We want to build an electric cargo drone, a heavy-lift multirotor, for firms that supply mountain huts, pylon sites and small islands. They pay for a helicopter today, or carry things up on foot. It has to lift 100 kg hung underneath, let go of it on command, and stay up for 30 minutes with that load. The charging trailers are sized for 66.6 V nominal batteries and about 40 kW of draw in a loaded hover. Ready to fly, without load, it should stay under 170 kg. If one motor or one battery fails, it must still come down under control.

Crews are two people with a long van: a load floor 4 m long and 1.4 m wide between the wheel arches. They put it together on site without tools and fly from a pad 3.6 m square. Batteries get swapped between flights, so nothing they lift out for that may weigh more than 50 kg. Expect rain, dust and days up to 30 °C, and knocks in the van.

We plan on 60 a year. It's a mid-priced machine: cost matters, but customers will pay for reliability. We have the usual shop for this trade, with machining, sheet metal, printing, bonding and electronics assembly. Outside suppliers do castings, mouldings, forming, composites, circuit boards, heat treatment and coatings. Buy in whatever is better bought.

## Design

**What has to hang in the air**

I budget 134.4 kg for the aircraft with batteries. My present estimate is 154 kg, so I size for 254 kg at take-off, or 2,492 N. The worst cases are a hard pull-up, a lost motor at full load, a lost battery, and a load that snatches at 2.5 g.

**Eight rotors at four corners**

The pad allows four single rotors of 1.71 m with 180 mm between discs. Their ideal hover power is 26 kW, but losing one tips the aircraft over. Eight rotors side by side fit at 1.08 m and need 29 kW, with twice as many places to support. I stack two rotors at each corner. With 1,440 mm discs and 28% added for working in each other's wash, the ideal power is 28 kW.

The shafts stand at x ±887 and y ±810 mm, so the discs clear each other by 1,620 − 1,440 = 180 mm. Larger discs would save power but need the arms farther apart, and so a longer and heavier fuselage.

**Motor torque and reserve**

At a rotor efficiency of 0.7, each shaft needs 28.2 / 0.7 / 8 = 5.0 kW. At 1,900 rpm that is 25 N m. The direct-drive motor, built round a bought stator and magnet ring, is rated at 24 N m and peaks at 42 N m, so a full-load hover sits slightly above its rating. At its 2,400 rpm limit thrust rises by (2,400 / 1,900)² = 1.6, and torque reaches about 40 N m.

If one rotor stops, the opposite corner idles the one that turns against it, and the other six carry 8 / 6 = 1.33 shares each. That balances, but only for a landing.

A 25 mm shaft runs in two 6005 bearings, 45 mm apart. The propeller hub is screwed to the bell, so the shaft carries no drive torque. The blades fold on friction pivots, by hand.

**Two crossarms instead of four booms**

At full thrust a corner lifts 623 × 1.6 = 997 N. Four folding booms would each put about 997 × 0.777 = 775 N m through a hinge at the flank. A crossarm balances left against right inside one tube. Its joint then sees mainly 2 kN of lift, 65 mm beyond the fuselage's end face, which is 130 N m. With one motor out it also passes 415 N × 887 mm = 368 N m of roll to the other arm, for which pins and fuselage have yet to be calculated.

The tube is bought carbon, 90 x 82 mm. Its cable window and pin holes lie at mid-height, where they cost little bending strength. Aluminium necks and 50 x 2 mm stubs carry the motors. At the neck's mouth the stub sees 997 N × 223 mm / 3,480 mm³ = 64 MPa, against a fatigue strength of about 160 MPa for 7075-T6; what the resonance described below adds must still be worked out.

Two pins on a ribbed saddle enter long bronze bushes in the end frame. One nose is 12 mm and the other 10 mm, so an arm can't go on upside down. Two toggle latches draw the arm home, two ball lock pins secure it, and the power connector mates in the same move. A tab on each collar gives a place to strap down the folded blades; the strap itself is a loose accessory.

**A narrow metal fuselage**

The fuselage is 220 mm wide. Its skins are 1 mm 5052 sheet, bonded and screwed to four milled frames 12 mm thick. The whole skin weighs under 4 kg: 924 mm round × 1,490 mm × 1 mm × 2.7 g/cm³ = 3.7 kg. Carbon would save perhaps 1.5 kg and needs a mould for each skin, which 60 aircraft a year don't repay. The main frames stand where batteries, landing gear and load hang, so those loads go straight into the flanks.

**Two batteries on the flanks**

One battery would break the 50 kg limit and leave nothing after a fault. Two packs of 18 cells, each 150 Ah, hold 2 × 150 × 66.6 = 20 kWh. The cells of one pack weigh 18 × 2.07 = 37.3 kg. Each pack drops over two studs and down two guides, and its connector mates as it seats.

A full-load hover draws about 45 kW, or 336 A from each pack. A cell then makes 336² × 0.5 mΩ = 56 W. Over a flight that would warm an isolated stack by about 44 K, too much on a 30 °C day. Silicone pads therefore lead the heat to the floor, the inner side and a plate behind the side windows.

**Power, leads and stopping**

Each pack has its own 600 A fuse, 630 A connector and 600 A contactor. They meet at two copper bus plates. Leads of 70 mm² run to each arm, where 150 A fuses split the supply four ways. Pairs of 16 mm² run inside the tube to controllers on the stubs, whose finned lids lie in the rotor wash. No power lead is exposed on an arm.

The power board has a separate channel for each pack. A radio stop and a button on each flank cut the contactor coils. In flight the buttons are bridged. A stop also drops a self-holding relay in each channel, which only a new start pulls in again. Without it, firmware alone would keep a released button from closing the contactors.

**Legs and load**

Four splayed lattice legs stand on two skids. They are stiff: I estimate that they take a level touchdown of about 0.9 m/s, so the flight controller slows to 0.5 m/s at most just before they touch the ground. The bought release hook hangs on four slings from eye bolts in the crossbeams under the main frames. The slings rise at 26°, so each carries 981 / 4 / sin 26° = about 560 N. A 2.5 g snatch on two opposite slings puts 2.8 kN on each, against 15 kN for the rope but only 2.9 kN for the 300 kg eye bolts, which need a larger size unless their maker confirms that rating at this slant.

**How the pieces are made**

- Flat and folded pieces are laser-cut. Frames, saddles and clamps are milled, and motor parts turned.
- Hatches and the centre cover are vacuum-formed, since they are shallow and open. The end covers and nose pod have ducts and undercuts, so they are sintered from nylon powder.
- Controller cases (480 a year) and pod covers (240) repay injection moulds. The rubber feet are pressed.
- Stators, magnet rings, controllers, blades, arm tubes, cells, connectors, latches, hook and avionics modules are bought.

**Building and servicing it**

1. Frames go on the belly, then stringers and flanks, which are bonded.
2. Bus, contactors and cables follow, then the deck and the avionics tray on dampers.
3. Landing gear and hook go on.
4. Each crossarm is built aside and latched on.
5. Covers, masts and batteries come last.

A motor is closed in a bench press. Once the pod cover is off, it comes off the arm as a unit with four screws. Hatches come off over the wiring, outer end first, because the masts' feet overhang their inner edge by a few millimetres.

**Check against the brief**

- 100 kg slung and released: to be tested. The hook is rated at 300 kg, since a 2.5 g snatch pulls with 250 kg, too much for the 200 kg size.
- 30 minutes: missed. 20 kWh / 45 kW gives 27 minutes to empty, and about 21 with a fifth left in the packs. At 40 kW these become 30 and 24; 30 with that reserve needs packs of nearly 70 kg, as they must lift their own added weight. Would 24 do?
- 40 kW in hover: missed at the estimated mass, at about 45 kW. Getting back to the mass budget would bring it to about 40 kW and the motors to 23 N m, so 20 kg must come off, besides what the stiffer arms add. That is 20 / (154 − 2 × 44) = 30% of all but the packs, so larger discs must make up what can't be saved; pad and van have room for them. Their blades need less pitch to keep the speed, or the motors' torque rises.
- 66.6 V: met, with 18 × 3.7 V.
- Under 170 kg: not shown. The 154 kg estimate leaves 16 kg, and the stiffer arms and larger discs take some of that, so the masses must be summed again with them, and the aircraft weighed.
- One motor out: to be tested. The sums balance with six motors at 25 × 1.33 = 33 N m and about 130 A each, through 150 A fuses, which must hold until it is down. The flight controller therefore idles the opposite rotor: with seven at work, the stopped one's partner would need peak torque and about 170 A.
- One battery out: to be tested. The other gives about 670 A, which its connector and contactor bear for a minute, so the flight controller lands at once. Its 600 A fuse has to hold that long too, at 670 / 600 = 1.1 times its rating and somewhat more as the pack's voltage sags; its melting curve must still show that.
- Van: met. The body is 1.27 m wide over the feet and 1.53 m long, and an arm is 1.96 m long. End to end they take 3.5 m.
- No tools: met. Latches, lock pins and blades all work by hand.
- 3.6 m pad: met, at 3.21 x 3.06 m over the blade tips.
- 50 kg lift: met. The cells leave 12.7 kg for the case, which needs about half of that.
- Rain, dust and 30 °C: to be tested, above all the temperature of the batteries and of the motors, which hover slightly above their rating. First comes a sum of how much of a pack's 18 × 56 W = 1 kW its case sheds; if too little, it needs more cooling surface.
- Knocks in the van: not shown. The loads on nose pod, masts and strapped blades have to be found, then tried on a packed aircraft.
- Mid-range cost: not costed; bought pieces and shop hours must be priced before release.

The main weak spot is the arm. It first bends at about 32 Hz, or 1,900 rpm, which is the speed of a loaded hover, so the gap that it needs is missed. Tube and stubs must be about (43 / 32)² = 1.8 times as stiff, and heavier. That lifts it past the 40 Hz of the 2,400 rpm limit, yet keeps it below 2 × 1,900 × √(134.4 / 254) / 60 = 46 Hz, where two blades a turn would shake it in an empty hover. Between those two there is little room, so the walls have to be worked out together with the necks and the saddle's joint, which bend too. The blades go on in balanced pairs, and a ground vibration test must show both gaps before any flight. The lock-out after an emergency stop is still to be tried.

The stiffer arms, the saving of 20 kg and the larger discs aren't in the model below yet; it can't be released until they are, and until the flight time is settled with the buyer.

design.py (build123d, millimetres) builds the pieces and their assembly, and ends with product, the parts list, where each made piece names the folder of its shop programs. Its other words: bodies: what moves as one, the first standing still; joins: how the copies of a body hold; joints: a tree, each at 0 in the pose drawn; stops: copies that meet at the end of a range; followers: pushed along until they touch; cables: drawn only; order: each copy with the way it comes from, and how far; show: about six seconds of the product at work; carries: the load of its use; yearly: how many are made in a year; spec: the ratings, loads, sizes and flows of such a product; drives: what moves each axis; tools: tool points with their payload; balances: it walks, flies, swims or balances. Part 1 of 4:

FILE: design.py
"""Coaxial heavy-lift cargo drone: eight rotors on two removable crossarms, 100 kg of payload. The nose points to -y."""

from math import acos, atan2, cos, degrees, hypot, pi, radians, sin, sqrt, tan

from build123d import *


# Layout
ARM_Z = 630  # crossarm axis above the floor; heights in the fuselage count from it
ROTOR_X, ROTOR_Y = 887, 810

HALF_W, BODY_Y, MID_H = 110, 745, 121
KINK_Y, TAPER = 230, 2.7  # deck and belly close in from here, by this angle
SKIN, FLANGE, SEAM, KINK_R = 1, 18, 0.8, 4
FRAME_Y, FRAME_T, FRAME_RIM = 222, 12, 12  # frames
MAIN_SCREW_Z, END_SCREW_Z = 90, 72
STRINGER_H, STRINGER_T = 25, 3
DOWEL_D, DOWEL_L, DOWEL_SEAT = 5, 12, 4.98  # ISO 2338 m6, and the reamer for its press fit
LOCK_Y, LOCK_D, LOCK_GRIP = 705, 8, 10
LATCH_Y, LATCH_Z, LATCH_REACH, LATCH_HOLES = 670.5, 43, 19.5, (-10, -28)
LEVER_PIVOT, BAIL_PIVOT = (0, 0, 7), (-6, 0, 5)
CATCH_HOLES = [(8, -5.5), (8, 5.5)]
WHIP_AT, STOP_AT = (-520, -58), (-450, -78)  # y, z on the right flank
COVER_T, CROWN_X, BRIM_X, COVER_SCREW_X = 2, 48, 93, 101
CENTRE_RISE = [(-190.5, 20), (190.5, 20)]  # y, height of the crown over the brim; the cover lifts out between the masts' screws
HATCH_RISE = [(247.5, 21), (340, 26), (433, 27), (526, 23), (619, 14)]
END_RISE = [(620, 14), (BODY_Y - 0.5, 1)]
CENTRE_SCREWS, HATCH_SCREWS, END_SCREWS = (-165, 0, 165), (275, 435, 595), (640, 715)
BEAM_L, BEAM_W, BEAM_H, BEAM_WALL, BEAM_Z, BEAM_SCREW_X = 222, 50, 25, 3, 136, 30
GROMMET_HOLE = 10
DOUBLER_T, DRAINS_Y = 2, (205, 244)
THROAT_Y, THROAT_Z = 632, 80  # the foot of the air ramp
COAX_Y, MAST_H, MAST_SCREW_X = -14, 98, 34
HOOK_LEAD_AT, NOSE_LEAD_AT, COMPASS_LEAD_AT = (0, -100), (42, 0), (-24, -175)  # cable holes in the belly
NOSE_Y, NOSE_SCREWS = -700, [(48, -22), (48, 24), (84, 24)]
RADAR_SCREWS, RADAR_LEAD_AT = [(17, -48), (71, -48)], (60, -8, -47)
RADIO_TOP, RADIO_SOCKETS, SENSOR_PLUG_L = -73, [(47, 7), (92, 26)], 16
RADIO_ROD_AT, RADIO_ELBOW_AT = (91, 20, -137.6), (104.6, 27, -108)

# Electrics in the fuselage
BUS_T, BUS_POST_X, BUS_POST_H, BUS_LUG = 3, 48, 30, (22, 20)
CONTACTOR_AT, CONTACTOR_EARS = (-62, 168), 34
RESISTOR_X, RESISTOR_HOLES = -12, [(9.9, 9.15), (-9.9, -9.15)]
PLUG_AT, PLUG_SCREWS, PLUG_FLOAT, PLUG_STAND = (293, 39), [(y, z) for y in (-30, 30) for z in (-12, 36)], 1.5, 2
CONTACT_D, CONTACT_X, CONTACT_L = 16, 14, 22  # power contacts of the battery and arm connectors
BUS_Z = (BUS_POST_H - MID_H, 2 * BUS_POST_H + BUS_T - MID_H)  # minus and plus plate
LUG_AXIS, CLEAT_Y, CLEAT_SCREW_X = 9.5, 355, 22
TRAY_POSTS, TRAY_POST_H, DAMPER_H, TRAY_T = (144, 240), 124, 15, 3
BOARD_SIZE, BOARD_HOLES, BOARD_Y, BOARD_T = (124, 88), (114, 78), -97, 2
BRASS_M = 3  # both threads, major diameter
BRASS_PITCH = 0.5  # thread pitch
BRASS_L = 8  # length of the hexagon, the height that it gives
BRASS_STUD = 6  # stud length
BRASS_AF = 5.5  # width across flats
BRASS_DEPTH = 6  # female thread depth
AVIONICS = {"Flight controller": ((0, 0), (50, 80, 28)), "Satellite receiver": ((0, 100), (64, 48, 18)), "Command receiver": ((56, 0), (32, 52, 14))}

# Batteries
PACK_X, PACK_W, PACK_L, PACK_H, PACK_VOLTS = 195, 150, 530, 247, 66.6
PACK_SHEET, PACK_END_T, PACK_LID_T = 1.5, 8, 3
FOAM_T, PAD_T = 5, 7
GAP_PAD_T, COOLING_PLATE_T, GUARD_T, GASKET_T, GASKET_GAP = 2, 1, 1, 1.5, 1.2
PACK_SLOTS = [(-194, 56), (-113, 56), (30, 56), (112, 56), (215, 50)]  # middle, width
PACK_SCREW_Z, PACK_RIVET_Y, PACK_RIVET_Z = (34, 120, 200), (-204, -68, 68, 204), 13
HANDLE_Y, HANDLE_SCREW_X, HANDLE_END, STRAP_T, HANDLE_CLAMP_T = 182, 57, 72, 2.5, 2
HANDLE_BAR_W, HANDLE_BAR_H = 16, 8
GAUGE_X, GAUGE_SCREW_Z, GAUGE_LEAD_AT = 66, (108, 228), (67, 220.5)
CELLS, CELL_PITCH, CELL_T, CELL_W, CELL_H, POLE_X, POLE_H, LINK_T = 18, 28, 27, 143, 215, 40, 2, 2
CELL_FOOT_X, CELL_FOOT_H = CELL_W / 2 - 3, 14  # the pouches' lower corners are folded in
STACK_X, TERMINAL_H, BAR_W, BAR_T, FUSE_PITCH = -COOLING_PLATE_T / 2, 8, 24, 4, 82
SOCKET_AT, SOCKET_SCREW = (STACK_X - POLE_X + CONTACT_X, 226), 31  # x, z on the end wall
HANGER_SCREW, PACK_PIN_AT, PACK_PIN_D = (15, 237), (-15, 20), 6
HANGER_W, HANGER_T, HANGER_RAMP = 42, 8, [(-24, 5.3), (-36, 7.5)]  # y, z at the top and the foot of the lips' ramp
GUIDE_X, GUIDE_ROOT, GUIDE_Y, GUIDE_SCREW_Z = PACK_X + PACK_PIN_AT[0], FRAME_Y + FRAME_T / 2, PACK_L / 2 + 7.5, (-8, -24)
GUIDE_H, KEY_T, KEY_RIVETS = 48, 6, [(-31, 20), (-31, 46), (12, 16)]

# Carriers and landing gear
BELLY_Z, GEAR_Z = ARM_Z - MID_H - SKIN, 443
BEARER_X, BEARER_SCREW_X, EYE_X, RAIL_SCREW_Z, RAIL_H, RAIL_T = 215, 88, 165, (-14, -29), 43, 2.5
GEAR_T, GEAR_BEAM_W, GEAR_BEAM_H, GEAR_BEAM_X = 2.5, 50.6, 43, 255
BEAM_PAD_T, BEAM_PAD_W, BEAM_PAD_HOLE, LEG_SPACER_D = 10, 40, 18, 12
BRACE_SCREW_Z = -12  # below the belly
LEG_TOP, LEG_SPLAY, LEG_L, LEG_W = (263, GEAR_Z), 41, 521, 56
LEG_TABS, LEG_TAB_L, LEG_FACE_IN = (10, 88.5, 176.5, 264.5, 351.5, 421.5, 490), 7, 3  # a tab at each rung
LEG_BOLTS, TOE_SCREW = [(192, 420), (242, 420)], (559, 50)
LEG_TIES, LEG_TIE_D, COMPASS_AT = [(LEG_TABS[2], -33), (LEG_TABS[4], -28)], 8, LEG_TABS[3]
SKID_AT, SKID_D, SKID_WALL, SKID_L, SKID_SCREW_Y, TOE_X = (577, 28), 26, 2.5, 1086, 13, 605
FOOT_T, FOOT_SOCKET = 35, 28

# With its pods it first bends at about 32 Hz, near the 1900 rpm of a loaded hover, so the blades go on in balanced pairs.
TUBE_D, TUBE_WALL, TUBE_X = 90, 4, 584
SPIGOT_L, TUBE_DOWELS, STUB_DOWEL = 60, (-20, -45), 44  # from the tube's end; the dowels lie underneath
STUB_D, STUB_WALL, STUB_FROM, STUB_TO = 50, 2, 619, 930
SLEEVE_D, SLEEVE_WALL, SLEEVE_X, SLEEVE_SLIT = 108, 3, 150, (3, 38)
SLEEVE_SLOT_X, SLEEVE_SLOT, SLEEVE_DRAIN_X, SLEEVE_DRAIN_ANGLE = 62, (4, 16), 38, 33
CABLE_WINDOW = (90, 38, 8)  # length, height, corner radius
LINER_FROM, LINER_TO = 65, 200
CROSS_PIN_X, CROSS_PIN_D = 83, 12
KEY_PIN_D, PIN_NOSE_L, PIN_TAPER_L, BUSH_SEAT, BUSH_MOUTH, BUSH_L = 10, 72, 10, 15, 13, 56
COLLAR_X, COLLAR_W, COLLAR_LUG_Z, COLLAR_LUG_Y, COLLAR_TAB_T = 140, 20, 66, 16, 2
EAR_GAP = 0.8
SADDLE_X, SADDLE_H, SADDLE_FLOOR, SADDLE_BACK = HALF_W + EAR_GAP, 100, 2.5, BODY_Y - ROTOR_Y
EAR_T, EAR_SCREWS = 3, [(-57, -27), (-57, 25), (-52, 44)]
ARM_PLUG, ARM_PLUG_SCREW, ARM_PLUG_SEAT, ARM_PLUG_L = (56, 34), 34, 5, 5
FUSE_BLOCK_X, FUSE_SCREW_Y = 16, 13
STATUS_ANGLE = 38

# Pod: x runs outward from the rotor axis
CLAMP_X, CLAMP_T, CLAMP_Y, MOUNT_Z, CLAMP_SCREW_Z, CLAMP_SEAT_Y = 26, 14, 33, 64, 30.5, 27
POST_Y, WAY_Z, MOTOR_FOOT, FOOT_SCREW_Z, FOOT_SCREW_HOLE = 23, 36, 13, -7, 5.2  # each motor's foot stands between four posts
CHEEK_Y, COVER_SCREW_Z, POD_START, POD_TIP, DRAFT = 35.6, 18, -35, 90, 0.01
CASE_NOSE, CASE_PARTING = -36, 50
CASE_Y, CASE_FLOOR, CASE_TOP, CASE_RINGS, CASE_SCREW_Y, SINK_SCREW_Z = 38, 27.5, 56, (-187, -105), 29.5, 44
SINK_T, FIN_PITCH, FIN_T, FINS, FIN_RUNS = 3, 5, 1.5, 15, [(-211, -159, 5), (-159, -83, 11)]  # from, to, height
ESC_END, POWER_Z, PHASE_Z, PHASE_Y = -84, 41, 50, (-9, 0, 9)  # where the leads leave the controller
POD_LEADS = [(4.4, 8, "black"), (-13, 8, "red"), (-19.5, 4, "grey")]  # y, diameter, colour
POD_PLUG_X, POD_PLUG_SCREW, LAMP_PORT = (8, 36, 50), (-28, 43), (15, 43)  # the plug's back, its face and the socket's back; y, z; y, z

# Motor and propeller
MOTOR_D, RING_BORE, RING_Z = 141, 136, (17, 55)
STATOR_D, STATOR_BORE, STATOR_Z, SLOTS, POLES = 128, 96, (22, 47), 36, 42
SHAFT_D, BEARING_D, BEARING_W, BEARING_Z, INNER_RING_D = 25, 47, 12, (-8, 37), 32  # bearing 6005, sealed on both sides (2RS)
BEARING_SEAT, SHAFT_SEAT, BELL_BORE = 46.98, 25.01, 24.96  # N7, k5, and a press fit
SHAFT_HEAD_D, SHAFT_HEAD_Z, SHAFT_HOLLOW, RETAINER_T = 34, 61, (14, 46), 4
VENT_R, BELL_Z, PROP_FACE_Z = 59.5, 51, 64
BASE_DRAIN_Y, BASE_DRAIN_D = 41, 6  # rain leaves the base's hollow outside the pod cover
BELL_GROOVES = [(36, 65, 56)]  # inner and outer radius, floor
PROP_PCD, PROP_SPIGOT = 60, 20  # propeller face: six M6 on a 60 circle, 20 spigot
HUB_FLANGE, HUB_JAW, HUB_PLATE_T, BOLT_SEAT = 6, 19, 5, 10
PIVOT_R, ROOT_T, WASHER_T, BLADE_FOLD = 45, 12, 1, 144  # a blade folds until it meets the hub's post
PIVOT_SPRING_T = 1.25  # the nut sets a disc spring to this height, a quarter turn past touching; drawn as a flat ring
HUB_TOP = HUB_JAW + ROOT_T + 2 * WASHER_T
BLADE = [  # distance from the pivot, chord, thickness, pitch, lead of the mid-chord, height, share of aerofoil
    (24, 28, 10, 0, 0, 0, 0), (46, 40, 14, 8, -1, 0, 0.2), (80, 72, 13, 19, -5, -1, 0.7), (130, 96, 11, 21, -8, -2, 1),
    (210, 96, 9.5, 18, -7, -1, 1), (320, 86, 8, 14, -5, 2, 1), (430, 73, 6.5, 11, -3, 4, 1), (530, 60, 5, 9, -2, 5, 1),
    (605, 49, 4, 8, -2, 4, 1), (645, 36, 3, 7, -6, -1, 1), (675, 12, 1.6, 6, -14, -9, 1)]
FOLDED = {  # (right, rear, upper) as signs: heading of the hub bar; swing of its front and rear blade from the arm's line
    (-1, -1, 1): (85, 7, 4), (-1, -1, -1): (104, 9, 7), (1, -1, 1): (80, -3, -1), (1, -1, -1): (83, -3, 0),
    (1, 1, 1): (88, 5, 4), (1, 1, -1): (83, -1, 0), (-1, 1, 1): (89, 5, 3), (-1, 1, -1): (90, 1, -1)}

# Load hook
SLING_PLATE_Z, SLING_PLATE_T, SLING_BEND_R, SLING_EAR_W, SLING_EAR_L = 275, 6, 36, 20, 22
SLING_FOLD_R = 1.5 * SLING_PLATE_T  # inside the ears' bends
SHACKLE_D, SHACKLE_JAW, SHACKLE_REACH, SHACKLE_EYE_R = 6, 8, 13, 8  # wire and pin, inside width, from the pin's axis to the inside of the jaw
EYE_DROP, EYE_R, EYE_WIRE, EYE_SHANK, ROPE_D, SPLICE_R, THIMBLE_D = 34, 14, 8, 25, 4, 8, 5
HOOK_TURN, HOOK_H, HOOK_SCREW_X, JAW_PIVOT = 22, 148, 14, (18, 11, -140)
JAW_OPEN = 130  # the jaw's finger then slopes 40 degrees downhill

PITCH = {3: 0.5, 4: 0.7, 5: 0.8, 6: 1, 8: 1.25, 10: 1.5}
CLEAR, RIVET_HOLE = {3: 3.4, 4: 4.5, 5: 5.5, 6: 6.6, 8: 8.4, 10: 10.5}, 3.1
LOW, HIGH = (Align.CENTER, Align.CENTER, Align.MIN), (Align.CENTER, Align.CENTER, Align.MAX)
CUT, SIDES = Mode.SUBTRACT, (1, -1)
X, Y, Z = Vector(1, 0, 0), Vector(0, 1, 0), Vector(0, 0, 1)


# ---------------------------------------------------------------- features


def aim(at, way, x=None):
    """A place whose z points along way."""
    return Plane(origin=at, z_dir=way, x_dir=x).location


def outline(*corners):
    """A face through corners (u, v) or (u, v, radius)."""
    points, stops = [Vector(c[0], c[1]) for c in corners], []
    for k, corner in enumerate(corners):
        p = points[k]
        if len(corner) < 3:
            stops.append((p,))
            continue
        a, b = (points[k - 1] - p).normalized(), (points[(k + 1) % len(points)] - p).normalized()
        half = acos(a.dot(b)) / 2
        run = corner[2] / tan(half)
        stops.append((p + a * run, p + (a + b).normalized() * corner[2] * (1 / sin(half) - 1), p + b * run))
    edges = []
    for stop, following in zip(stops, stops[1:] + stops[:1]):
        if len(stop) == 3:
            edges.append(Edge.make_three_point_arc(*stop))
        if (following[0] - stop[-1]).length > 1e-6:
            edges.append(Edge.make_line(stop[-1], following[0]))
    face = Face(Wire(edges))
    return face if face.normal_at().Z > 0 else -face


def rounded(u0, u1, v0, v1, radius):
    return outline((u0, v0, radius), (u1, v0, radius), (u1, v1, radius), (u0, v1, radius))


def strip(points, thickness, radius):
    """The section of a bent sheet that lies to the left of the line through points."""
    line = [Vector(*p) for p in points]
    normals = [Z.cross(b - a).normalized() for a, b in zip(line, line[1:])]
    right, left = [], []
    for p, before, after in zip(line, normals[:1] + normals, normals + normals[-1:]):
        q, turn = p + (before + after) * (thickness / (1 + before.dot(after))), before.cross(after).Z
        right.append((p.X, p.Y) + ((radius + thickness * (turn > 0),) if abs(turn) > 1e-6 else ()))
        left.append((q.X, q.Y) + ((radius + thickness * (turn < 0),) if abs(turn) > 1e-6 else ()))
    return outline(*right, *left[::-1])


def along_x(face, start, end, mode=Mode.ADD):
    """Extrudes a sketch in (y, z)."""
    extrude(Plane.YZ.offset(min(start, end)) * face, abs(end - start), dir=X, mode=mode)


def along_y(face, start, end, mode=Mode.ADD):
    """Extrudes a sketch in (x, z)."""
    extrude(Plane.XZ.offset(-min(start, end)) * face, abs(end - start), dir=Y, mode=mode)


def along_z(face, start, end, mode=Mode.ADD):
    """Extrudes a sketch in (x, y)."""
    extrude(Plane.XY.offset(min(start, end)) * face, abs(end - start), dir=Z, mode=mode)


def turned(*corners, mode=Mode.ADD):
    """Revolves an outline in (radius, z)."""
    revolve(Plane.XZ * outline(*corners), Axis.Z, mode=mode)


def block(x0, x1, y0, y1, z0, z1, mode=Mode.ADD):
    with Locations(((x0 + x1) / 2, (y0 + y1) / 2, (z0 + z1) / 2)):
        Box(abs(x1 - x0), abs(y1 - y0), abs(z1 - z0), mode=mode)


def bosses(points, way, d, length, mode=Mode.ADD):
    with Locations(*[aim(p, way) for p in points]):
        Cylinder(d / 2, length, align=LOW, mode=mode)


def holes(points, way, d, depth):
    bosses(points, way, d, depth, CUT)


def tapped(points, way, d, depth):
    """Blind threads, drilled two pitches deeper."""
    core, drilled = (d - PITCH[d]) / 2, depth + 2 * PITCH[d]
    tool = Solid.revolve(Plane.XZ * outline((0, 0), (d / 2, 0), (d / 2, depth), (core, depth), (core, drilled), (0, drilled + 0.6 * core)), 360, Axis.Z)
    with Locations(*[aim(p, way) for p in points]):
        add(tool, mode=CUT)


def edge_height(y):
    """Half the height of the fuselage's side at y."""
    return MID_H - max(0, abs(y) - KINK_Y) * tan(radians(TAPER))


def on_flange(x, y, lift=0):
    """A place on the side panels' top flange, square to it."""
    slope = 0 if abs(y) < KINK_Y else TAPER if y < 0 else -TAPER
    return Pos(x, y, edge_height(y)) * Rot(slope, 0, 0) * Pos(0, 0, lift)


def on_belly(y, drop=0):
    """A place on the belly's inner face, square to it."""
    return Rot(0, 180, 0) * on_flange(0, y, drop) * Rot(0, 180, 0)


def cover_screws(stations, lift=0, sides=SIDES):
    return [on_flange(s * COVER_SCREW_X, y, lift) for s in sides for y in stations]


ALL_COVER_SCREWS = [*CENTRE_SCREWS, *(s * y for s in SIDES for y in HATCH_SCREWS + END_SCREWS)]
INNER_W, END_FRAME_Y = HALF_W - SKIN, BODY_Y - FRAME_T / 2
NOSE = on_belly(NOSE_Y, SKIN)  # the belly's underside at the nose pod


# ---------------------------------------------------------------- fuselage


def side_panel(up):
    """Half of a flank, from the seam to its three flanges; up is 1 or -1."""
    bend, flat_y = 2 * SKIN, FRAME_Y - FRAME_T / 2 - 2
    flange = strip([(HALF_W, -bend - 1), (HALF_W, 0), (HALF_W - FLANGE, 0)], SKIN, SKIN)
    with BuildPart() as panel:
        along_x(outline((-BODY_Y, SEAM / 2), (BODY_Y, SEAM / 2), *[(y, edge_height(y) - bend - 0.5) for y in (BODY_Y, KINK_Y, -KINK_Y, -BODY_Y)]), INNER_W, HALF_W)
        along_y(Pos(0, MID_H) * flange, -flat_y, flat_y)
        for s in SIDES:
            start = on_flange(0, s * (KINK_Y + 4))
            extrude(start * (Plane.XZ * flange), BODY_Y - KINK_Y - FRAME_T - 6, dir=Plane(start).y_dir * s)
    return panel.part if up > 0 else panel.part.mirror(Plane.XY)


def flank_holes(up):
    holes([(HALF_W, s * FRAME_Y, up * MAIN_SCREW_Z) for s in SIDES], -X, CLEAR[5], SKIN)
    holes([(HALF_W, s * END_FRAME_Y, up * END_SCREW_Z) for s in SIDES], -X, CLEAR[4], SKIN)
    holes([(HALF_W, s * LOCK_Y, 0) for s in SIDES], -X, LOCK_D + 3, SKIN)


def plug_window():
    """The opening round the battery plug's back, with room for its float."""
    w, h = 18.5 + PLUG_FLOAT, 14.5 + PLUG_FLOAT
    return rounded(-w, w, -h, h, 4)


def plug_opening(depth):
    along_x(Pos(*PLUG_AT) * plug_window(), HALF_W - depth, HALF_W, CUT)
    holes([(HALF_W, PLUG_AT[0] + y, PLUG_AT[1] + z) for y, z in PLUG_SCREWS], -X, GROMMET_HOLE, depth)


def make_upper_panel():
    with BuildPart() as panel:
        add(side_panel(1))
        flank_holes(1)
        holes([(HALF_W, s * (LATCH_Y + y), LATCH_Z) for s in SIDES for y in LATCH_HOLES], -X, RIVET_HOLE, SKIN)
        plug_opening(SKIN)
        with Locations(*cover_screws(ALL_COVER_SCREWS, sides=[1])):  # for clinch nuts
            Cylinder(2.1, 4 * SKIN, mode=CUT)
    return panel.part


def make_lower_panel():
    with BuildPart() as panel:
        add(side_panel(-1))
        flank_holes(-1)
        holes([(HALF_W, *WHIP_AT)], -X, 6.5, SKIN)
        holes([(HALF_W, *STOP_AT)], -X, 19.2, SKIN)
    return panel.part


def skin_section():
    return strip([(y, edge_height(y)) for y in (0.2 - BODY_Y, -KINK_Y, KINK_Y, BODY_Y - 0.2)], SKIN, KINK_R)


def make_deck():
    with BuildPart() as deck:
        along_x(skin_section(), -HALF_W, HALF_W)
        along_z(rounded(-88, 88, -185, 185, 25), 80, 130, CUT)
        for s in SIDES:
            for half, near, far in ((84, 262, 420), (84, 450, 600), (50, 622, 724)):
                along_z(rounded(-half, half, s * near, s * far, half / 3), 80, 130, CUT)
        holes([(x * BEAM_SCREW_X, s * FRAME_Y, MID_H) for s in SIDES for x in SIDES], Z, CLEAR[5], SKIN)
        holes([(0, s * (FRAME_Y + COAX_Y), MID_H) for s in SIDES], Z, GROMMET_HOLE, SKIN)
        with Locations(*cover_screws(ALL_COVER_SCREWS)):
            Cylinder(CLEAR[3] / 2, 4 * SKIN, mode=CUT)
    return deck.part


def make_belly():
    with BuildPart() as belly:
        along_x(skin_section().mirror(Plane.XZ), -HALF_W, HALF_W)
        holes([(x * BEARER_SCREW_X, s * FRAME_Y, -MID_H) for s in SIDES for x in SIDES], -Z, CLEAR[6], SKIN)
        holes([(s * BUS_POST_X, 0, -MID_H) for s in SIDES], -Z, CLEAR[5], SKIN)
        holes([(x * TRAY_POSTS[0] / 2, s * TRAY_POSTS[1] / 2, -MID_H) for s in SIDES for x in SIDES], -Z, CLEAR[4], SKIN)
        holes([(s * CONTACTOR_AT[0], s * CONTACTOR_AT[1] + e * CONTACTOR_EARS, -MID_H) for s in SIDES for e in SIDES], -Z, CLEAR[4], SKIN)
        holes([(s * (RESISTOR_X + x), s * (CONTACTOR_AT[1] + y), -MID_H) for s in SIDES for x, y in RESISTOR_HOLES], -Z, RIVET_HOLE, SKIN)
        holes([(*p, -MID_H) for p in (HOOK_LEAD_AT, COMPASS_LEAD_AT)], -Z, GROMMET_HOLE, SKIN)
        with Locations(*[on_belly(s * y) for s in SIDES for y in DRAINS_Y]):  # each bay drains at its lowest point
            Cylinder(3, 4 * SKIN, mode=CUT)
        with Locations(*[NOSE * Pos(*p) for p in NOSE_SCREWS], *[on_belly(s * CLEAT_Y) * Pos(x * CLEAT_SCREW_X, 0) for s in SIDES for x in SIDES]):
            Cylinder(CLEAR[4] / 2, 4 * SKIN, mode=CUT)
        with Locations(NOSE * Pos(*NOSE_LEAD_AT)):
            Cylinder(GROMMET_HOLE / 2, 4 * SKIN, mode=CUT)
    return belly.part


def make_stringer():
    """Dowelled to both end frames, so that its lock holes stand true to the arms' seats."""
    with BuildPart() as bar:
        Box(STRINGER_T, 2 * BODY_Y - 1, STRINGER_H)
        holes([(STRINGER_T / 2, s * LOCK_Y, 0) for s in SIDES], -X, LOCK_D + 0.1, STRINGER_T)
        holes([(STRINGER_T / 2, s * END_FRAME_Y, 0) for s in SIDES], -X, DOWEL_D, STRINGER_T)
    return bar.part


def make_plug_doubler():
    """Backs the flank against the force of mating a battery"""
    y, z = PLUG_AT
    with BuildPart() as plate:
        along_x(rounded(FRAME_Y + FRAME_T / 2 + 1, y + 42, STRINGER_H / 2 + 1, 108, 6), INNER_W - DOUBLER_T, INNER_W)
        plug_opening(DOUBLER_T + SKIN)
    return plate.part


def make_nose_doubler():
    """Spreads a knock on the nose pod across the belly"""
    with BuildPart() as plate:
        along_z(rounded(-91, 91, -31, 36, 6), 0, DOUBLER_T)
        along_z(rounded(-76, 8, -14, 19, 10), 0, DOUBLER_T, CUT)
        holes([(*p, 0) for p in NOSE_SCREWS], Z, CLEAR[4], DOUBLER_T)
        holes([(*NOSE_LEAD_AT, 0)], Z, 16, DOUBLER_T)
    return plate.part


def frame_blank(h):
    """A frame's plate, notched for both stringers."""
    w, t, notch = INNER_W, FRAME_T / 2, STRINGER_H / 2 + 4
    along_y(rounded(-w, w, -h, h, 4), -t, t)
    for s in SIDES:
        along_y(rounded(s * (w - STRINGER_T - 0.1), s * (w + 10), -notch, notch, 3.5), -t, t, CUT)


def make_main_frame():
    w, h, t = INNER_W, MID_H, FRAME_T / 2
    with BuildPart() as frame:
        frame_blank(h)
        u, v = w - FRAME_RIM + 2, h - FRAME_RIM - 2
        corners = [(u, v - 32), (u - 26, v), (26 - u, v), (-u, v - 32)]
        along_y(outline(*[(s * x, s * z, 14) for s in SIDES for x, z in corners]), -t, t, CUT)
        for s in SIDES:
            tapped([(s * w, 0, z * MAIN_SCREW_Z) for z in SIDES], -X * s, 5, 11)
        tapped([(s * BEAM_SCREW_X, 0, h) for s in SIDES], -Z, 5, 9.5)
        tapped([(s * BEARER_SCREW_X, 0, -h) for s in SIDES], Z, 6, 13.5)
    return frame.part


def make_end_frame():
    w, h, t = INNER_W, round(edge_height(BODY_Y), 1), FRAME_T / 2
    with BuildPart() as frame:
        frame_blank(h)
        for s in SIDES:
            along_y(outline((-100, s * 14, 6), (-52, s * 14, 8), (-40, s * 24, 8), (40, s * 24, 8), (52, s * 14, 8), (100, s * 14, 6),
                            (100, s * 58, 10), (76, s * 89, 10), (-76, s * 89, 10), (-100, s * 58, 10)), -t, t, CUT)
            along_y(rounded(s * 44, s * 68, -7, 7, 6), -t, t, CUT)
            holes([(s * w, 0, 0)], -X * s, DOWEL_SEAT, w - CROSS_PIN_X)
            tapped([(s * w, 0, z * END_SCREW_Z) for z in SIDES], -X * s, 4, 8.5)
        along_y(rounded(-ARM_PLUG[0] / 2, ARM_PLUG[0] / 2, -ARM_PLUG[1] / 2, ARM_PLUG[1] / 2, 6.5), -t, t, CUT)
        holes([(s * CROSS_PIN_X, t, 0) for s in SIDES], -Y, BUSH_SEAT, FRAME_T)
        holes([(s * ARM_PLUG_SCREW, t, 0) for s in SIDES], -Y, 3, FRAME_T)
    return frame.part


def guide_bush(bore):
    """Carries a pin's nose over a length that keeps the arm from sagging; z runs inward from the end frame's face"""
    r, mouth, seat = bore / 2, BUSH_MOUTH / 2, BUSH_SEAT / 2 + 0.02
    with BuildPart() as bush:
        turned((mouth, 0.2), (seat - 0.3, 0.2), (seat, 1), (seat, FRAME_T), (8.5, FRAME_T), (8.5, BUSH_L), (r, BUSH_L), (r, mouth - r + 0.2))
    return bush.part


def make_guide_bush():
    return guide_bush(CROSS_PIN_D)


def make_key_bush():
    return guide_bush(KEY_PIN_D)


def cover_line(y, rise):
    """A cover's underside in (x, z): two flat brims and a raised crown."""
    brim = edge_height(y) + SKIN
    return [(-HALF_W, brim), (-BRIM_X, brim, 12), (-CROWN_X, brim + rise, 20), (CROWN_X, brim + rise, 20), (BRIM_X, brim, 12), (HALF_W, brim)]


def cover_section(y, rise):
    under = cover_line(y, rise)
    return Plane.XZ.offset(-y) * outline(*under, *[(p[0], p[1] + COVER_T, *p[2:]) for p in under[::-1]])


def crowned_cover(rises, screws):
    with BuildPart() as cover:
        loft([cover_section(y, rise) for y, rise in rises])
        with Locations(*cover_screws(screws)):
            Cylinder(CLEAR[3] / 2, 10, mode=CUT)
    return cover.part


def make_centre_cover():
    return crowned_cover(CENTRE_RISE, CENTRE_SCREWS)


def make_hatch():
    return crowned_cover(HATCH_RISE, HATCH_SCREWS)


def make_end_cover():
    """Closes nose and tail; cooling air passes a sunken ramp."""
    (near, high), (far, low) = END_RISE
    top, tip, throat, floor = edge_height(near) + SKIN + high, edge_height(far) + SKIN + low, THROAT_Y, THROAT_Z
    with BuildPart() as cover:
        add(crowned_cover(END_RISE, END_SCREWS))
        along_x(outline((throat - 2, top - 0.5), (throat - 2, floor - 2), (far - 23, tip + 0.8), (far - 8, tip + 0.8), (far - 8, tip + 1.8)), -34, 34)
        along_x(outline((throat, top + 5), (throat, floor), (far - 23, tip + 2.8), (far - 8, tip + 6), (far - 8, top + 5)), -32, 32, CUT)
        for x in (-20, 0, 20):
            along_y(rounded(x - 8, x + 8, floor + 3, floor + 17, 3), throat - 3, throat + 1, CUT)
    return cover.part


def make_air_filter():
    with BuildPart() as foam:
        Box(64, FOAM_T, 24, align=LOW)
    return foam.part


def make_beam_seat():
    h = BEAM_Z - MID_H - SKIN
    with BuildPart() as seat:
        along_z(rounded(-HALF_W, HALF_W, -24.5, 24.5, 2), -h, 0)
        end, rise = CENTRE_RISE[1]
        add(Solid.extrude(Pos(0, -FRAME_Y, -BEAM_Z) * cover_section(end + 0.5, rise), Y * 5.8))  # a lip carries the cover's crown on under the mast's foot
        for s in SIDES:
            block(s * BRIM_X, s * (HALF_W - 3), -26, -24, -h, COVER_T - h)
            block(s * 70, s * 74, -26, -24, -5, 0)
        for s in SIDES:
            along_z(rounded(s * 40, s * (HALF_W - 3), -21.5, 21.5, 3), -h, -2, CUT)
        along_z(rounded(-20, 20, -21.5, 21.5, 3), -h, 0, CUT)
        holes([(s * BEAM_SCREW_X, 0, 0) for s in SIDES], -Z, CLEAR[5], h)
    return seat.part


def make_mast_beam():
    with BuildPart() as beam:
        Box(BEAM_L, BEAM_W, BEAM_H)
        Box(BEAM_L, BEAM_W - 2 * BEAM_WALL, BEAM_H - 2 * BEAM_WALL, mode=CUT)
        holes([(s * BEAM_SCREW_X, 0, BEAM_H / 2) for s in SIDES] + [(0, 0, BEAM_H / 2)], -Z, 11, BEAM_WALL)  # driver and coax
        holes([(s * BEAM_SCREW_X, 0, -BEAM_H / 2) for s in SIDES], Z, CLEAR[5], BEAM_WALL)
        holes([(0, COAX_Y, -BEAM_H / 2)], Z, GROMMET_HOLE, BEAM_WALL)
        for s in SIDES:
            holes([(s * MAST_SCREW_X, s * BEAM_W / 2, 3)], -Y * s, 3, BEAM_WALL)
    return beam.part


def make_mast():
    half = BEAM_W / 2
    with BuildPart() as mast:
        along_x(outline((-half - 4, -15), (half + 4, -15), (half + 4, 7, 10), (-half - 4, 7, 10)), -45, 45)
        block(-45, 45, -half, half, -15, 0, CUT)
        turned((0, 6), (21, 6), (21, 16), (15.5, MAST_H, 4), (0, MAST_H))
        turned((0, 0), (14, 0), (14, 62), (12.5, MAST_H - 3), (0, MAST_H - 3), mode=CUT)
        for s in SIDES:
            holes([(s * MAST_SCREW_X, s * half, 3 - BEAM_H / 2)], Y * s, CLEAR[3], 4)
    return mast.part


def make_satellite_antenna():
    with BuildPart() as antenna:
        turned((0, -6), (4, -6), (4, 0), (13.8, 0), (13.8, 59, 4), (0, 59))
    return antenna.part


def make_nose_pod():
    """A neck and a shelf for the radar, and a case for the radio behind it."""
    with BuildPart() as pod:
        along_z(rounded(26, 62, -58, 12, 5), -34, 0)
        block(26, 62, -58, -43, -4, 0, CUT)  # clears the arm's saddle
        bosses([(*p, 0) for p in NOSE_SCREWS[1:]], -Z, 14, 34)
        along_z(outline((9, -72, 5), (79, -72, 5), (79, -4), (108, -4, 3), (108, 38, 3), (26, 38, 3), (26, -12), (9, -12, 5)), -37, -33)
        along_y(rounded(36, 108, -140, -34, 5), -4, 38)
        along_y(rounded(33, 111, -141, -96, 5), -7, 38)
        block(39, 105, -1, 38, -138, -37, CUT)  # the plugs stand in an open bay above the radio
        along_y(outline((83, -94), (103, -94), (103, -38, 10), (83, -38, 10)), -5, -2.5, CUT)
        block(83, 103, -5, 0, -94, RADIO_TOP - 2, CUT)  # the radio's cooling window
        holes([(*NOSE_LEAD_AT, 0)], -Z, 15, 33)
        holes([(*RADIO_SOCKETS[0], -20)], -Z, 9, 18)
        holes([RADAR_LEAD_AT], Y, 13, 8)
        holes([(*p, 0) for p in NOSE_SCREWS], -Z, 5, 10)
        holes([(*p, -33) for p in RADAR_SCREWS], -Z, CLEAR[4], 4)
        holes([RADIO_ROD_AT], -Z, 11, 4)
        holes([RADIO_ELBOW_AT], X, 13, 8)
        holes([(33, y, -120) for y in (8, 28)], X, CLEAR[3], 6)
    return pod.part


def make_radar():
    with BuildPart() as radar:
        block(8, 80, -78, -8, -103, -37)
        fillet(radar.edges(), 4)
        holes([(*p, -37) for p in RADAR_SCREWS], -Z, 4, 8)
        holes([RADAR_LEAD_AT], -Y, 7, 7)
    return radar.part


def make_radio():
    with BuildPart() as radio:
        block(39, RADIO_ELBOW_AT[0], -0.6, 38, RADIO_ROD_AT[2], RADIO_TOP)
        for x in range(46, 100, 7):
            block(x, x + 3, 33, 38, -126, RADIO_TOP - 6, CUT)
        holes([(39, y, -120) for y in (8, 28)], X, 3, 8)
        holes([RADIO_ROD_AT], Z, 6, 8)
        holes([(*p, RADIO_TOP) for p in RADIO_SOCKETS], -Z, 7, 7)
        holes([RADIO_ELBOW_AT], -X, 6, 8)
    return radio.part


def make_round_plug(d, length):
    """A keyed, sealed push-pull plug; its nose lies below z = 0"""
    r = d / 2
    with BuildPart() as plug:
        turned((0, -6.5), (r - 2, -6.5), (r - 1.5, -6), (r - 1.5, 0), (r, 0), (r, length - 4), (r - 1.5, length), (0, length))
    return plug.part


def make_radio_antenna():
    with BuildPart() as rod:
        turned((0, -6), (3, -6), (3, 0), (4.5, 0), (4.5, 14), (0, 14))
        with Locations(Pos(0, 0, 12) * Rot(0, 5, 0)):
            Cone(4, 3.4, 90, align=LOW)
            with Locations((0, 0, 90)):
                Sphere(4.2)
    return rod.part


def make_radio_elbow_antenna():
    with BuildPart() as rod:
        turned((0, -6), (3, -6), (3, 0), (5.5, 0), (5.5, 39, 2), (0, 39))
        with Locations(Pos(0, 0, 33) * Rot(0, 100, 0)):
            Cone(4.8, 3.4, 126, align=LOW)
            with Locations((0, 0, 126)):
                Sphere(4.2)
    return rod.part


def make_side_antenna():
    """An elbowed rod on an SMA bulkhead stud; the rod runs along x."""
    with BuildPart() as rod:
        turned((0, -7), (3, -7), (3, 0), (6, 0), (6, 18, 2), (0, 18))
        bosses([(0, 0, 11)], X, 10, 108)
        with Locations((108, 0, 11)):
            Sphere(5, rotation=(0, 90, 0))
    return rod.part


def make_stop_button():
    with BuildPart() as button:
        turned((0, -30), (8, -30), (8, -14), (9.5, -14), (9.5, 0), (11, 0), (10, 2), (7, 2), (7, 4, 1), (0, 4))
    return button.part


def make_latch_pad():
    with BuildPart() as pad:
        along_z(rounded(-36, 8, -11, 11, 4), -EAR_T, 0)
        holes([(x, 0, 0) for x in LATCH_HOLES], -Z, RIVET_HOLE, EAR_T)
    return pad.part


def make_latch_base():
    with BuildPart() as base:
        block(-33, 4.2, -5.3, 5.3, 0, 1)
        for s in SIDES:
            along_y(outline((-4.2, 0), (4.2, 0), (4.2, 11.2, 4.2), (-4.2, 11.2, 4.2)), s * 4.3, s * 5.3)
            bosses([Vector(LEVER_PIVOT) + Y * s * 6.6], Y * s, 4.8, 0.6)
        bosses([Vector(LEVER_PIVOT) - Y * 7], Y, 3, 14)
        holes([(x, 0, 0) for x in LATCH_HOLES], Z, RIVET_HOLE, 1)
    return base.part


def make_latch_lever():
    with BuildPart() as lever:
        along_y(outline((-38, 11.5), (-28, 11.5), (-8, 2, 3), (5.5, 2, 5), (5.5, 12.5, 5), (-38, 12.5)), -6.5, 6.5)
        block(-38, 6, -5.5, 5.5, 0, 11.5, CUT)
        block(0, 6, -5.5, 5.5, 0, 13, CUT)
        holes([(x, 0, 11) for x in (-16, -28)], Z, 9, 2)
        holes([Vector(LEVER_PIVOT) - Y * 7], Y, 3.1, 14)
        holes([Vector(BAIL_PIVOT) - Y * 7], Y, 2.6, 14)
    return lever.part


def make_latch_bail():
    (x, _, z), tip, seat = BAIL_PIVOT, LATCH_REACH + 1.27, EAR_GAP + 2.26
    with BuildPart() as bail:
        with BuildLine() as path:
            FilletPolyline((x - 2, -8.75, z), (tip, -8.75, seat), (tip, 8.75, seat), (x - 2, 8.75, z), radius=3)
        with BuildSketch(Plane((x - 2, -8.75, z), z_dir=path.wire() % 0)):
            Circle(1.25)
        sweep(path=path.line)
        for s in SIDES:
            bosses([(x, s * 5.5, z)], Y * s, 2.4, 3.25)
    return bail.part


def make_catch_plate():
    with BuildPart() as plate:
        along_z(rounded(0.2, 12.4, -10, 10, 1.5), 0, 1)
        along_y(strip([(-1, 7), (-1, 0), (2, 0)], 1, 0.5), -5, 5)
        with BuildSketch(), Locations(*CATCH_HOLES):  # slots set the latch's tension
            SlotOverall(4.8, CLEAR[3])
        extrude(amount=1, mode=CUT)
    return plate.part


def make_lock_pin(d):
    """A ball lock pin, its balls drawn in"""
    r, grip = d / 2, LOCK_GRIP
    with BuildPart() as pin:
        turned((0, -grip - d), (r - 1, -grip - d), (r, 1 - grip - d), (r, 0), (1.5 * r, 0), (1.5 * r, 2.5), (1.1 * r, 6), (1.1 * r, 11),
               (2.2 * r, 13), (2.2 * r, 17, 1), (r, 17), (r, 20), (0, 20))
    return pin.part


# ---------------------------------------------------------------- electrics in the fuselage


def make_bus_plate():
    with BuildPart() as plate:
        along_z(outline((-58, -10, 6), (-36, -32, 6), (36, -32, 6), (58, -10, 6), (58, 10, 6), (36, 32, 6), (-36, 32, 6), (-58, 10, 6)), 0, BUS_T)
        holes([(a * BUS_LUG[0], b * BUS_LUG[1], 0) for a in SIDES for b in SIDES], Z, CLEAR[8], BUS_T)
        holes([(s * BUS_POST_X, 0, 0) for s in SIDES], Z, CLEAR[5], BUS_T)
    return plate.part


def make_bus_insulator():
    with BuildPart() as post:
        with BuildSketch():
            RegularPolygon(7.5, 6, major_radius=False)
        extrude(amount=BUS_POST_H)
        bosses([(0, 0, BUS_POST_H)], Z, 5, 10)
        holes([(0, 0, 0)], Z, 5, 11)
    return post.part


def make_cable_lug():
    with BuildPart() as lug:
        along_z(outline((-11, -11, 10), (11, -11, 10), (11, 18), (-11, 18)), 0, 3)
        bosses([(0, 14, LUG_AXIS)], Y, 18, 26)
        holes([(0, 40, LUG_AXIS)], -Y, 15.2, 22)
        holes([(0, 0, 0)], Z, CLEAR[8], 3)
    return lug.part


def make_contactor():
    with BuildPart() as relay:
        along_z(rounded(-8, 8, -CONTACTOR_EARS - 6, CONTACTOR_EARS + 6, 6), 0, 9)
        turned((0, 0), (27, 0), (27, 62, 4), (0, 62))
        for s in SIDES:  # cable terminals
            bosses([(0, s * 5, 70)], Y * s, 20, 21)
        holes([(0, s * CONTACTOR_EARS, 0) for s in SIDES], Z, 4, 9)
    return relay.part


def make_precharge_resistor():
    with BuildPart() as resistor:
        along_y(outline((-7, 0), (7, 0), (7, 14, 5), (-7, 14, 5)), -13.5, 13.5)
        bosses([(0, -24.5, 7)], Y, 3, 49)
        for x, y in RESISTOR_HOLES:
            block(0, 1.38 * x, y - 4.3, y + 4.3, 0, 2)
        holes([(*p, 0) for p in RESISTOR_HOLES], Z, 3.2, 2)
    return resistor.part


def make_cable_cleat():
    """Stands on the belly; the two leads to an arm snap into its forks."""
    low, high = (z + BUS_T + LUG_AXIS + edge_height(CLEAT_Y) for z in BUS_Z)
    lane = BUS_LUG[0]
    with BuildPart() as cleat:
        along_y(outline((-lane - 11, 0), (lane + 11, 0), (lane + 11, high + 11, 3), (lane - 11, high + 11, 3), (lane - 11, 12, 5), (11 - lane, 12, 5),
                        (11 - lane, low + 11, 3), (-lane - 11, low + 11, 3)), -5, 5)
        for x, z in ((-lane, low), (lane, high)):
            holes([(x, -5, z)], Y, 16, 10)
            block(x - 6.8, x + 6.8, -5, 5, z, z + 12, CUT)
        along_y(rounded(lane - 6, lane + 6, 15, high - 14, 5), -5, 5, CUT)
        holes([(s * CLEAT_SCREW_X, 0, 0) for s in SIDES], Z, 5, 10)
    return cleat.part


def make_battery_plug():
    """Floats on four grommets off the flank at x = 0; its pins have insulated tips and stand in a shroud that leads the socket in."""
    x, top = PACK_X + SOCKET_AT[0] - HALF_W, 19 + CONTACT_L + 2
    with BuildPart() as plug:
        along_z(rounded(x - 28.5, x + 28.5, -14.5, 14.5, 6), 19, top)
        along_z(rounded(x - 25.4, x + 25.4, -11.4, 11.4, 4), 19, top, CUT)
        chamfer(plug.faces().sort_by(Axis.Z)[-1].inner_wires()[0].edges(), 2)
        along_z(rounded(4, x + 30, -16, 16, 4), -19, 19)
        bosses([(x + s * CONTACT_X, 0, 19) for s in SIDES], Z, CONTACT_D, CONTACT_L)
        chamfer(plug.edges().filter_by(lambda edge: edge.is_closed).group_by(Axis.Z)[-1], 1.5)
        along_x(rounded(-38, 38, -22, 44, 6), PLUG_STAND, 7)
        along_x(rounded(-18.5, 18.5, -14.5, 14.5, 3), -10, PLUG_STAND)
        holes([(PLUG_STAND, *p) for p in PLUG_SCREWS], X, 4, 5)
        holes([(x, 0, 21)], Y, 3, 15)  # drain
    return plug.part


def make_plug_grommet():
    wall, bore = SKIN + DOUBLER_T, GROMMET_HOLE / 2
    with BuildPart() as grommet:
        turned((2.5, -PLUG_STAND), (7, -PLUG_STAND), (7, 0), (bore, 0), (bore, wall), (6.3, wall), (5.5, wall + PLUG_STAND), (2.5, wall + PLUG_STAND))
    return grommet.part


def make_plug_gasket():
    with BuildPart() as gasket:
        along_x(rounded(-25, 25, -22, 22, 4), 0, PLUG_STAND + 1)
        along_x(plug_window(), 0, PLUG_STAND + 1, CUT)
        holes([(0, *p) for p in PLUG_SCREWS], X, 14, PLUG_STAND + 1)
    return gasket.part


def make_arm_socket():
    w, h = ARM_PLUG[0] / 2 - 0.2, ARM_PLUG[1] / 2 - 0.2
    with BuildPart() as socket:
        along_y(rounded(-w, w, -h, h, 6.5), -22, FRAME_T - 0.5)
        along_y(rounded(-39, 39, -20, 20, 7), -4, 0)
        holes([(s * CONTACT_X, FRAME_T, 0) for s in SIDES], -Y, CONTACT_D + 0.2, 20)
        holes([(0, FRAME_T, 9)], -Y, 7.2, 12)
        holes([(s * ARM_PLUG_SCREW, 0, 0) for s in SIDES], -Y, CLEAR[3], 4)
    return socket.part


def make_arm_plug():
    w, h = ARM_PLUG[0] / 2 - 0.2, ARM_PLUG[1] / 2 - 0.2
    with BuildPart() as plug:
        along_y(rounded(-w, w, -h, h, 6.5), -ARM_PLUG_SEAT, ARM_PLUG_L)
        along_y(rounded(-39, 39, -20, 20, 7), -3, 0)
        bosses([(s * CONTACT_X, -ARM_PLUG_SEAT, 0) for s in SIDES], -Y, CONTACT_D, 13.5)
        chamfer(plug.edges().group_by(Axis.Y)[0], 1.5)
        bosses([(0, -ARM_PLUG_SEAT, 9)], -Y, 7, 8.5)  # the signal insert keys the plug
        for s in SIDES:  # terminals
            block(s * 6, s * 22, ARM_PLUG_L, FUSE_SCREW_Y + 8, -8, 0)
        holes([(s * CONTACT_X, FUSE_SCREW_Y, 0) for s in SIDES], -Z, 6, 8)
        holes([(s * ARM_PLUG_SCREW, 0, 0) for s in SIDES], -Y, CLEAR[3], 3)
    return plug.part

def make_branch_fuses():
    """Bolts to the arm plug's terminals and shares them among the four controllers, each behind a fuse."""
    with BuildPart() as fuses:
        along_y(rounded(-FUSE_BLOCK_X, FUSE_BLOCK_X, -16, 16, 3), 22, 74)
        along_y(rounded(-23, 23, -6, 9, 3), 22, 28)
        for s in SIDES:
            block(s * 6, s * 22, ARM_PLUG_L + 1, 22, 0, 3)
        holes([(s * CONTACT_X, FUSE_SCREW_Y, 0) for s in SIDES], Z, CLEAR[6], 3)
    return fuses.part


def make_tray_post():
    with BuildPart() as post:
        Cylinder(5, TRAY_POST_H, align=LOW)
        tapped([(0, 0, 0)], Z, 4, 12)
        tapped([(0, 0, TRAY_POST_H)], -Z, 4, 12)
    return post.part


def make_damper():
    with BuildPart() as damper:
        turned((0, -10), (2, -10), (2, 0), (7.5, 0), (7.5, DAMPER_H), (2, DAMPER_H), (2, DAMPER_H + 10), (0, DAMPER_H + 10))
    return damper.part


def module_ears(size):
    return [(0, s * (size[1] / 2 + 5)) for s in SIDES]


def make_tray():
    with BuildPart() as tray:
        with BuildSketch():
            RectangleRounded(TRAY_POSTS[0] + 20, TRAY_POSTS[1] + 44, 12)
            with GridLocations(*TRAY_POSTS, 2, 2):
                Circle(CLEAR[4] / 2, mode=CUT)
            with Locations((0, BOARD_Y)):
                RectangleRounded(80, 52, 10, mode=CUT)
                with GridLocations(*BOARD_HOLES, 2, 2):
                    Circle(CLEAR[3] / 2, mode=CUT)
            with Locations((-56, 0), (-56, 75), (56, 75)):
                RectangleRounded(28, 56, 10, mode=CUT)
            for at, size in AVIONICS.values():
                with Locations(at), Locations(*module_ears(size)):
                    Circle(1.5, mode=CUT)
        extrude(amount=TRAY_T)
    return tray.part


def make_module(name):
    """A boxed avionics unit with two screw ears and a row of sockets on each side."""
    w, length, h = size = AVIONICS[name][1]
    with BuildPart() as unit:
        along_z(rounded(-w / 2, w / 2, -length / 2, length / 2, 4), 0, h)
        chamfer(unit.edges().group_by(Axis.Z)[-1], 1.5)
        along_z(rounded(-6, 6, -length / 2 - 9, length / 2 + 9, 4), 0, 3)
        holes([(*p, 0) for p in module_ears(size)], Z, CLEAR[3], 3)
        with Locations((0, 0, 8)), GridLocations(w, 14, 2, 3):
            Box(6, 10, 5, mode=CUT)
    return unit.part


def make_power_board():
    with BuildPart() as board:
        with BuildSketch():
            Rectangle(*BOARD_SIZE)
            with GridLocations(*BOARD_HOLES, 2, 2):
                Circle(1.6, mode=CUT)
        extrude(amount=BOARD_T)
    return board.part


def make_stop_relay():
    """Holds itself in until a stop drops it"""
    with BuildPart() as relay:
        Box(15, 7.5, 10, align=LOW)
    return relay.part


def make_brass_standoff():
    up, down = (Align.CENTER, Align.CENTER, Align.MIN), (Align.CENTER, Align.CENTER, Align.MAX)
    with BuildPart() as standoff:
        Cylinder(0.59 * BRASS_AF, BRASS_L, align=up)
        chamfer(standoff.edges().filter_by(GeomType.CIRCLE), 0.08 * BRASS_AF)  # turned ends, which cut the hexagon's corners
        with BuildSketch():
            RegularPolygon(BRASS_AF / 2, 6, major_radius=False, rotation=30)
        extrude(amount=BRASS_L, mode=Mode.INTERSECT)
        with Locations((0, 0, BRASS_L)):
            Cylinder(BRASS_M / 2, BRASS_DEPTH, align=down, mode=Mode.SUBTRACT)  # female thread, at its major diameter
        Cylinder(BRASS_M / 2 - 0.65 * BRASS_PITCH, 1.5 * BRASS_PITCH, align=down)  # undercut
        with Locations((0, 0, -1.5 * BRASS_PITCH)):
            Cylinder(BRASS_M / 2, BRASS_STUD - 1.5 * BRASS_PITCH, align=down)  # stud
        chamfer(standoff.edges().group_by(Axis.Z)[0], 0.6 * BRASS_PITCH)
    return standoff.part


def make_grommet(wall):
    with BuildPart() as grommet:
        turned((2.5, -2), (5, -2), (6, -1), (6, 0), (GROMMET_HOLE / 2, 0), (GROMMET_HOLE / 2, wall), (6, wall), (6, wall + 1), (5, wall + 2), (2.5, wall + 2))
    return grommet.part


# ---------------------------------------------------------------- battery: z runs from its underside, x outboard

PACK_IN_X, PACK_IN_Y = PACK_W / 2 - PACK_SHEET, PACK_L / 2 - PACK_END_T
STUD_Z = MID_H + SKIN + MAIN_SCREW_Z
WALL_H, BED_Z, FIRST_CELL = PACK_H - GASKET_GAP, PACK_SHEET + GAP_PAD_T, -(CELLS - 1) * CELL_PITCH / 2
POLE_Z = BED_Z + CELL_H + POLE_H
BAR_Z, BAR_STUDS = POLE_Z + TERMINAL_H, [(-POLE_X, FIRST_CELL + FUSE_PITCH), (2 * CONTACT_X - POLE_X, -FIRST_CELL)]


def battery_end(out):
    """An end wall; its outer face is y = 0 and looks along out."""
    w, inner = PACK_IN_X, -out * PACK_END_T
    with BuildPart() as end:
        block(-w, w, 0, inner, 0, WALL_H)
        for x0, x1 in ((-60, -2), (2, 60)):
            for z0, z1 in ((7, 68), (72, 136), (140, 204)):
                along_y(rounded(x0, x1, z0, z1, 7), inner, -out * 2, CUT)
        along_y(rounded(-56, -48, 97, 119, 3.5), 0, inner, CUT)  # gas vent, shut against rain by the end pad
        for s in SIDES:
            tapped([(s * w, inner / 2, z) for z in PACK_SCREW_Z], -X * s, 4, 8)
        holes([(PACK_PIN_AT[0], 0, PACK_PIN_AT[1])], -Y * out, PACK_PIN_D + 0.2, 2)
        holes([(x, 0, z) for x, z in KEY_RIVETS], -Y * out, RIVET_HOLE, 2)
    return end.part


def make_battery_end():
    return battery_end(-1)


def make_battery_socket_end():
    x, z = SOCKET_AT
    with BuildPart() as end:
        add(battery_end(1))
        along_y(rounded(x - 26, x + 26, z - 5, z + 11, 3.5), 0, -PACK_END_T, CUT)
        holes([(x + s * SOCKET_SCREW, 0, z) for s in SIDES], -Y, 4, PACK_END_T)
        holes([(GAUGE_X, 0, height) for height in GAUGE_SCREW_Z], -Y, 3, PACK_END_T)
        holes([(GAUGE_LEAD_AT[0], 0, GAUGE_LEAD_AT[1])], -Y, 5, PACK_END_T)
    return end.part


def battery_side():
    half, top = PACK_L / 2, PACK_H + PACK_LID_T
    with BuildPart() as side:
        along_x(outline((12 - half, 0), (half - 12, 0), (half, 20), (half, top, 2), (-half, top, 2), (-half, 20)), 0, PACK_SHEET)
        for s in SIDES:  # tabs that guard the lid's edge
            for near, far in ((95, 170), (194, 255)):
                along_x(rounded(s * near, s * far, top - 5, top + 4, 2), 0, PACK_SHEET)
        holes([(0, s * (half - PACK_END_T / 2), z) for s in SIDES for z in PACK_SCREW_Z], X, CLEAR[4], PACK_SHEET)
        holes([(0, s * HANDLE_Y, WALL_H - HANDLE_BAR_H / 2) for s in SIDES], X, CLEAR[4], PACK_SHEET)
        holes([(0, y, PACK_RIVET_Z) for y in PACK_RIVET_Y], X, RIVET_HOLE, PACK_SHEET)
    return side.part


def make_battery_outer_side():
    with BuildPart() as side:
        add(battery_side())
        for y, width in PACK_SLOTS:
            along_x(rounded(y - width / 2, y + width / 2, 49, 224, 11), 0, PACK_SHEET, CUT)
        holes([(0, y, z) for y in (-60, -22, 164) for z in (103, 136, 169)], X, 5.5, PACK_SHEET)
    return side.part


def make_battery_inner_side():
    with BuildPart() as side:
        add(battery_side())
        holes([(0, s * FRAME_Y + k * HANGER_SCREW[0], HANGER_SCREW[1]) for s in SIDES for k in SIDES], X, CLEAR[4], PACK_SHEET)
    return side.part


def make_battery_floor():
    w = PACK_IN_X
    with BuildPart() as floor:
        along_y(strip([(-w, 21), (-w, 0), (w, 0), (w, 21)], PACK_SHEET, PACK_SHEET), -PACK_IN_Y, PACK_IN_Y)
        holes([(-w, y, PACK_RIVET_Z) for y in PACK_RIVET_Y], X, RIVET_HOLE, 2 * w)
    return floor.part


def make_battery_lid():
    with BuildPart() as lid:
        with BuildSketch():
            RectangleRounded(2 * PACK_IN_X - 0.4, PACK_L, 1.5)
            with GridLocations(56, 26, 2, 11):  # the gasket closes these slots from below
                SlotOverall(46, 6, mode=CUT)
            with GridLocations(2 * HANDLE_SCREW_X, 2 * HANDLE_Y, 2, 2):
                Circle(CLEAR[5] / 2, mode=CUT)
        extrude(amount=PACK_LID_T)
    return lid.part


def make_lid_gasket():
    """One closed sheet under the lid: it keeps rain and dirt off the links, and presses on all four walls"""
    with BuildPart() as gasket:
        Box(2 * PACK_IN_X + 0.6, PACK_L, GASKET_T, align=LOW)
        with GridLocations(2 * HANDLE_SCREW_X, 2 * HANDLE_Y, 2, 2):
            Hole(CLEAR[5] / 2)
    return gasket.part


def make_handle():
    end, t = HANDLE_END, STRAP_T
    with BuildPart() as handle:
        along_y(outline((-end, 0), (-45, 0), (-20, 33, 30), (20, 33, 30), (45, 0), (end, 0), (end, t), (46.2, t), (21.2, 33 + t, 30 + t), (-21.2, 33 + t, 30 + t), (-46.2, t), (-end, t)), -11, 11)
        holes([(s * HANDLE_SCREW_X, 0, 0) for s in SIDES], Z, CLEAR[5], 3)
    return handle.part


def make_handle_clamp():
    """Grips the whole width of a handle's end."""
    with BuildPart() as clamp:
        along_z(rounded(-10, 14, -11, 11, 3), 0, HANDLE_CLAMP_T)
        Hole(CLEAR[5] / 2)
    return clamp.part


def make_battery_key():
    """A fork that runs down the guide and centres the pack before its plug meets; a pack that is turned round stands on its solid side"""
    x, slot, top = PACK_PIN_AT[0], FRAME_T / 2 + 0.3, GUIDE_H + 2
    with BuildPart() as key:
        along_y(outline((-38, 0, 2), (x - slot - 5, 0, 2), (x - slot, 10, 5), (x - slot, top, 1), (x + slot, top, 1), (x + slot, 10, 5), (x + slot + 5, 0, 2), (26, 0, 2), (26, 14, 5),
                        (-1, top + 6, 5), (-38, top + 6, 5)), -KEY_T / 2, KEY_T / 2)
        holes([(x, -KEY_T / 2, z) for x, z in KEY_RIVETS], Y, RIVET_HOLE, KEY_T)
    return key.part


def hanger_outline():
    w, foot, top = HANGER_W / 2, HANGER_RAMP[1][0], HANGER_SCREW[1] - STUD_Z + 7
    return outline((-w, foot, 3), (-9, foot), (-5.3, foot + 8), (-5.3, 5.8, 5.3), (5.3, 5.8, 5.3), (5.3, foot + 8), (9, foot), (w, foot, 3), (w, top, 3), (-w, top, 3))


def make_hanger():
    """A keyhole block, open downward, whose ramped lips slip behind the stud's head; z = 0 lies on the battery's wall, y runs up from the stud."""
    (_, lip), (foot, _) = HANGER_RAMP
    with BuildPart() as hanger:
        along_z(hanger_outline(), 0, HANGER_T)
        along_z(outline((-22, foot), (22, foot), (22, -20), (14, -20), (10, -12), (10, 10, 10), (-10, 10, 10), (-10, -12), (-14, -20), (-22, -20)), 0, lip, CUT)
        along_x(outline(*HANGER_RAMP, (foot, lip)), -HANGER_W / 2, HANGER_W / 2, CUT)
        holes([(s * HANGER_SCREW[0], HANGER_SCREW[1] - STUD_Z, 0) for s in SIDES], Z, 4, HANGER_T)
    return hanger.part
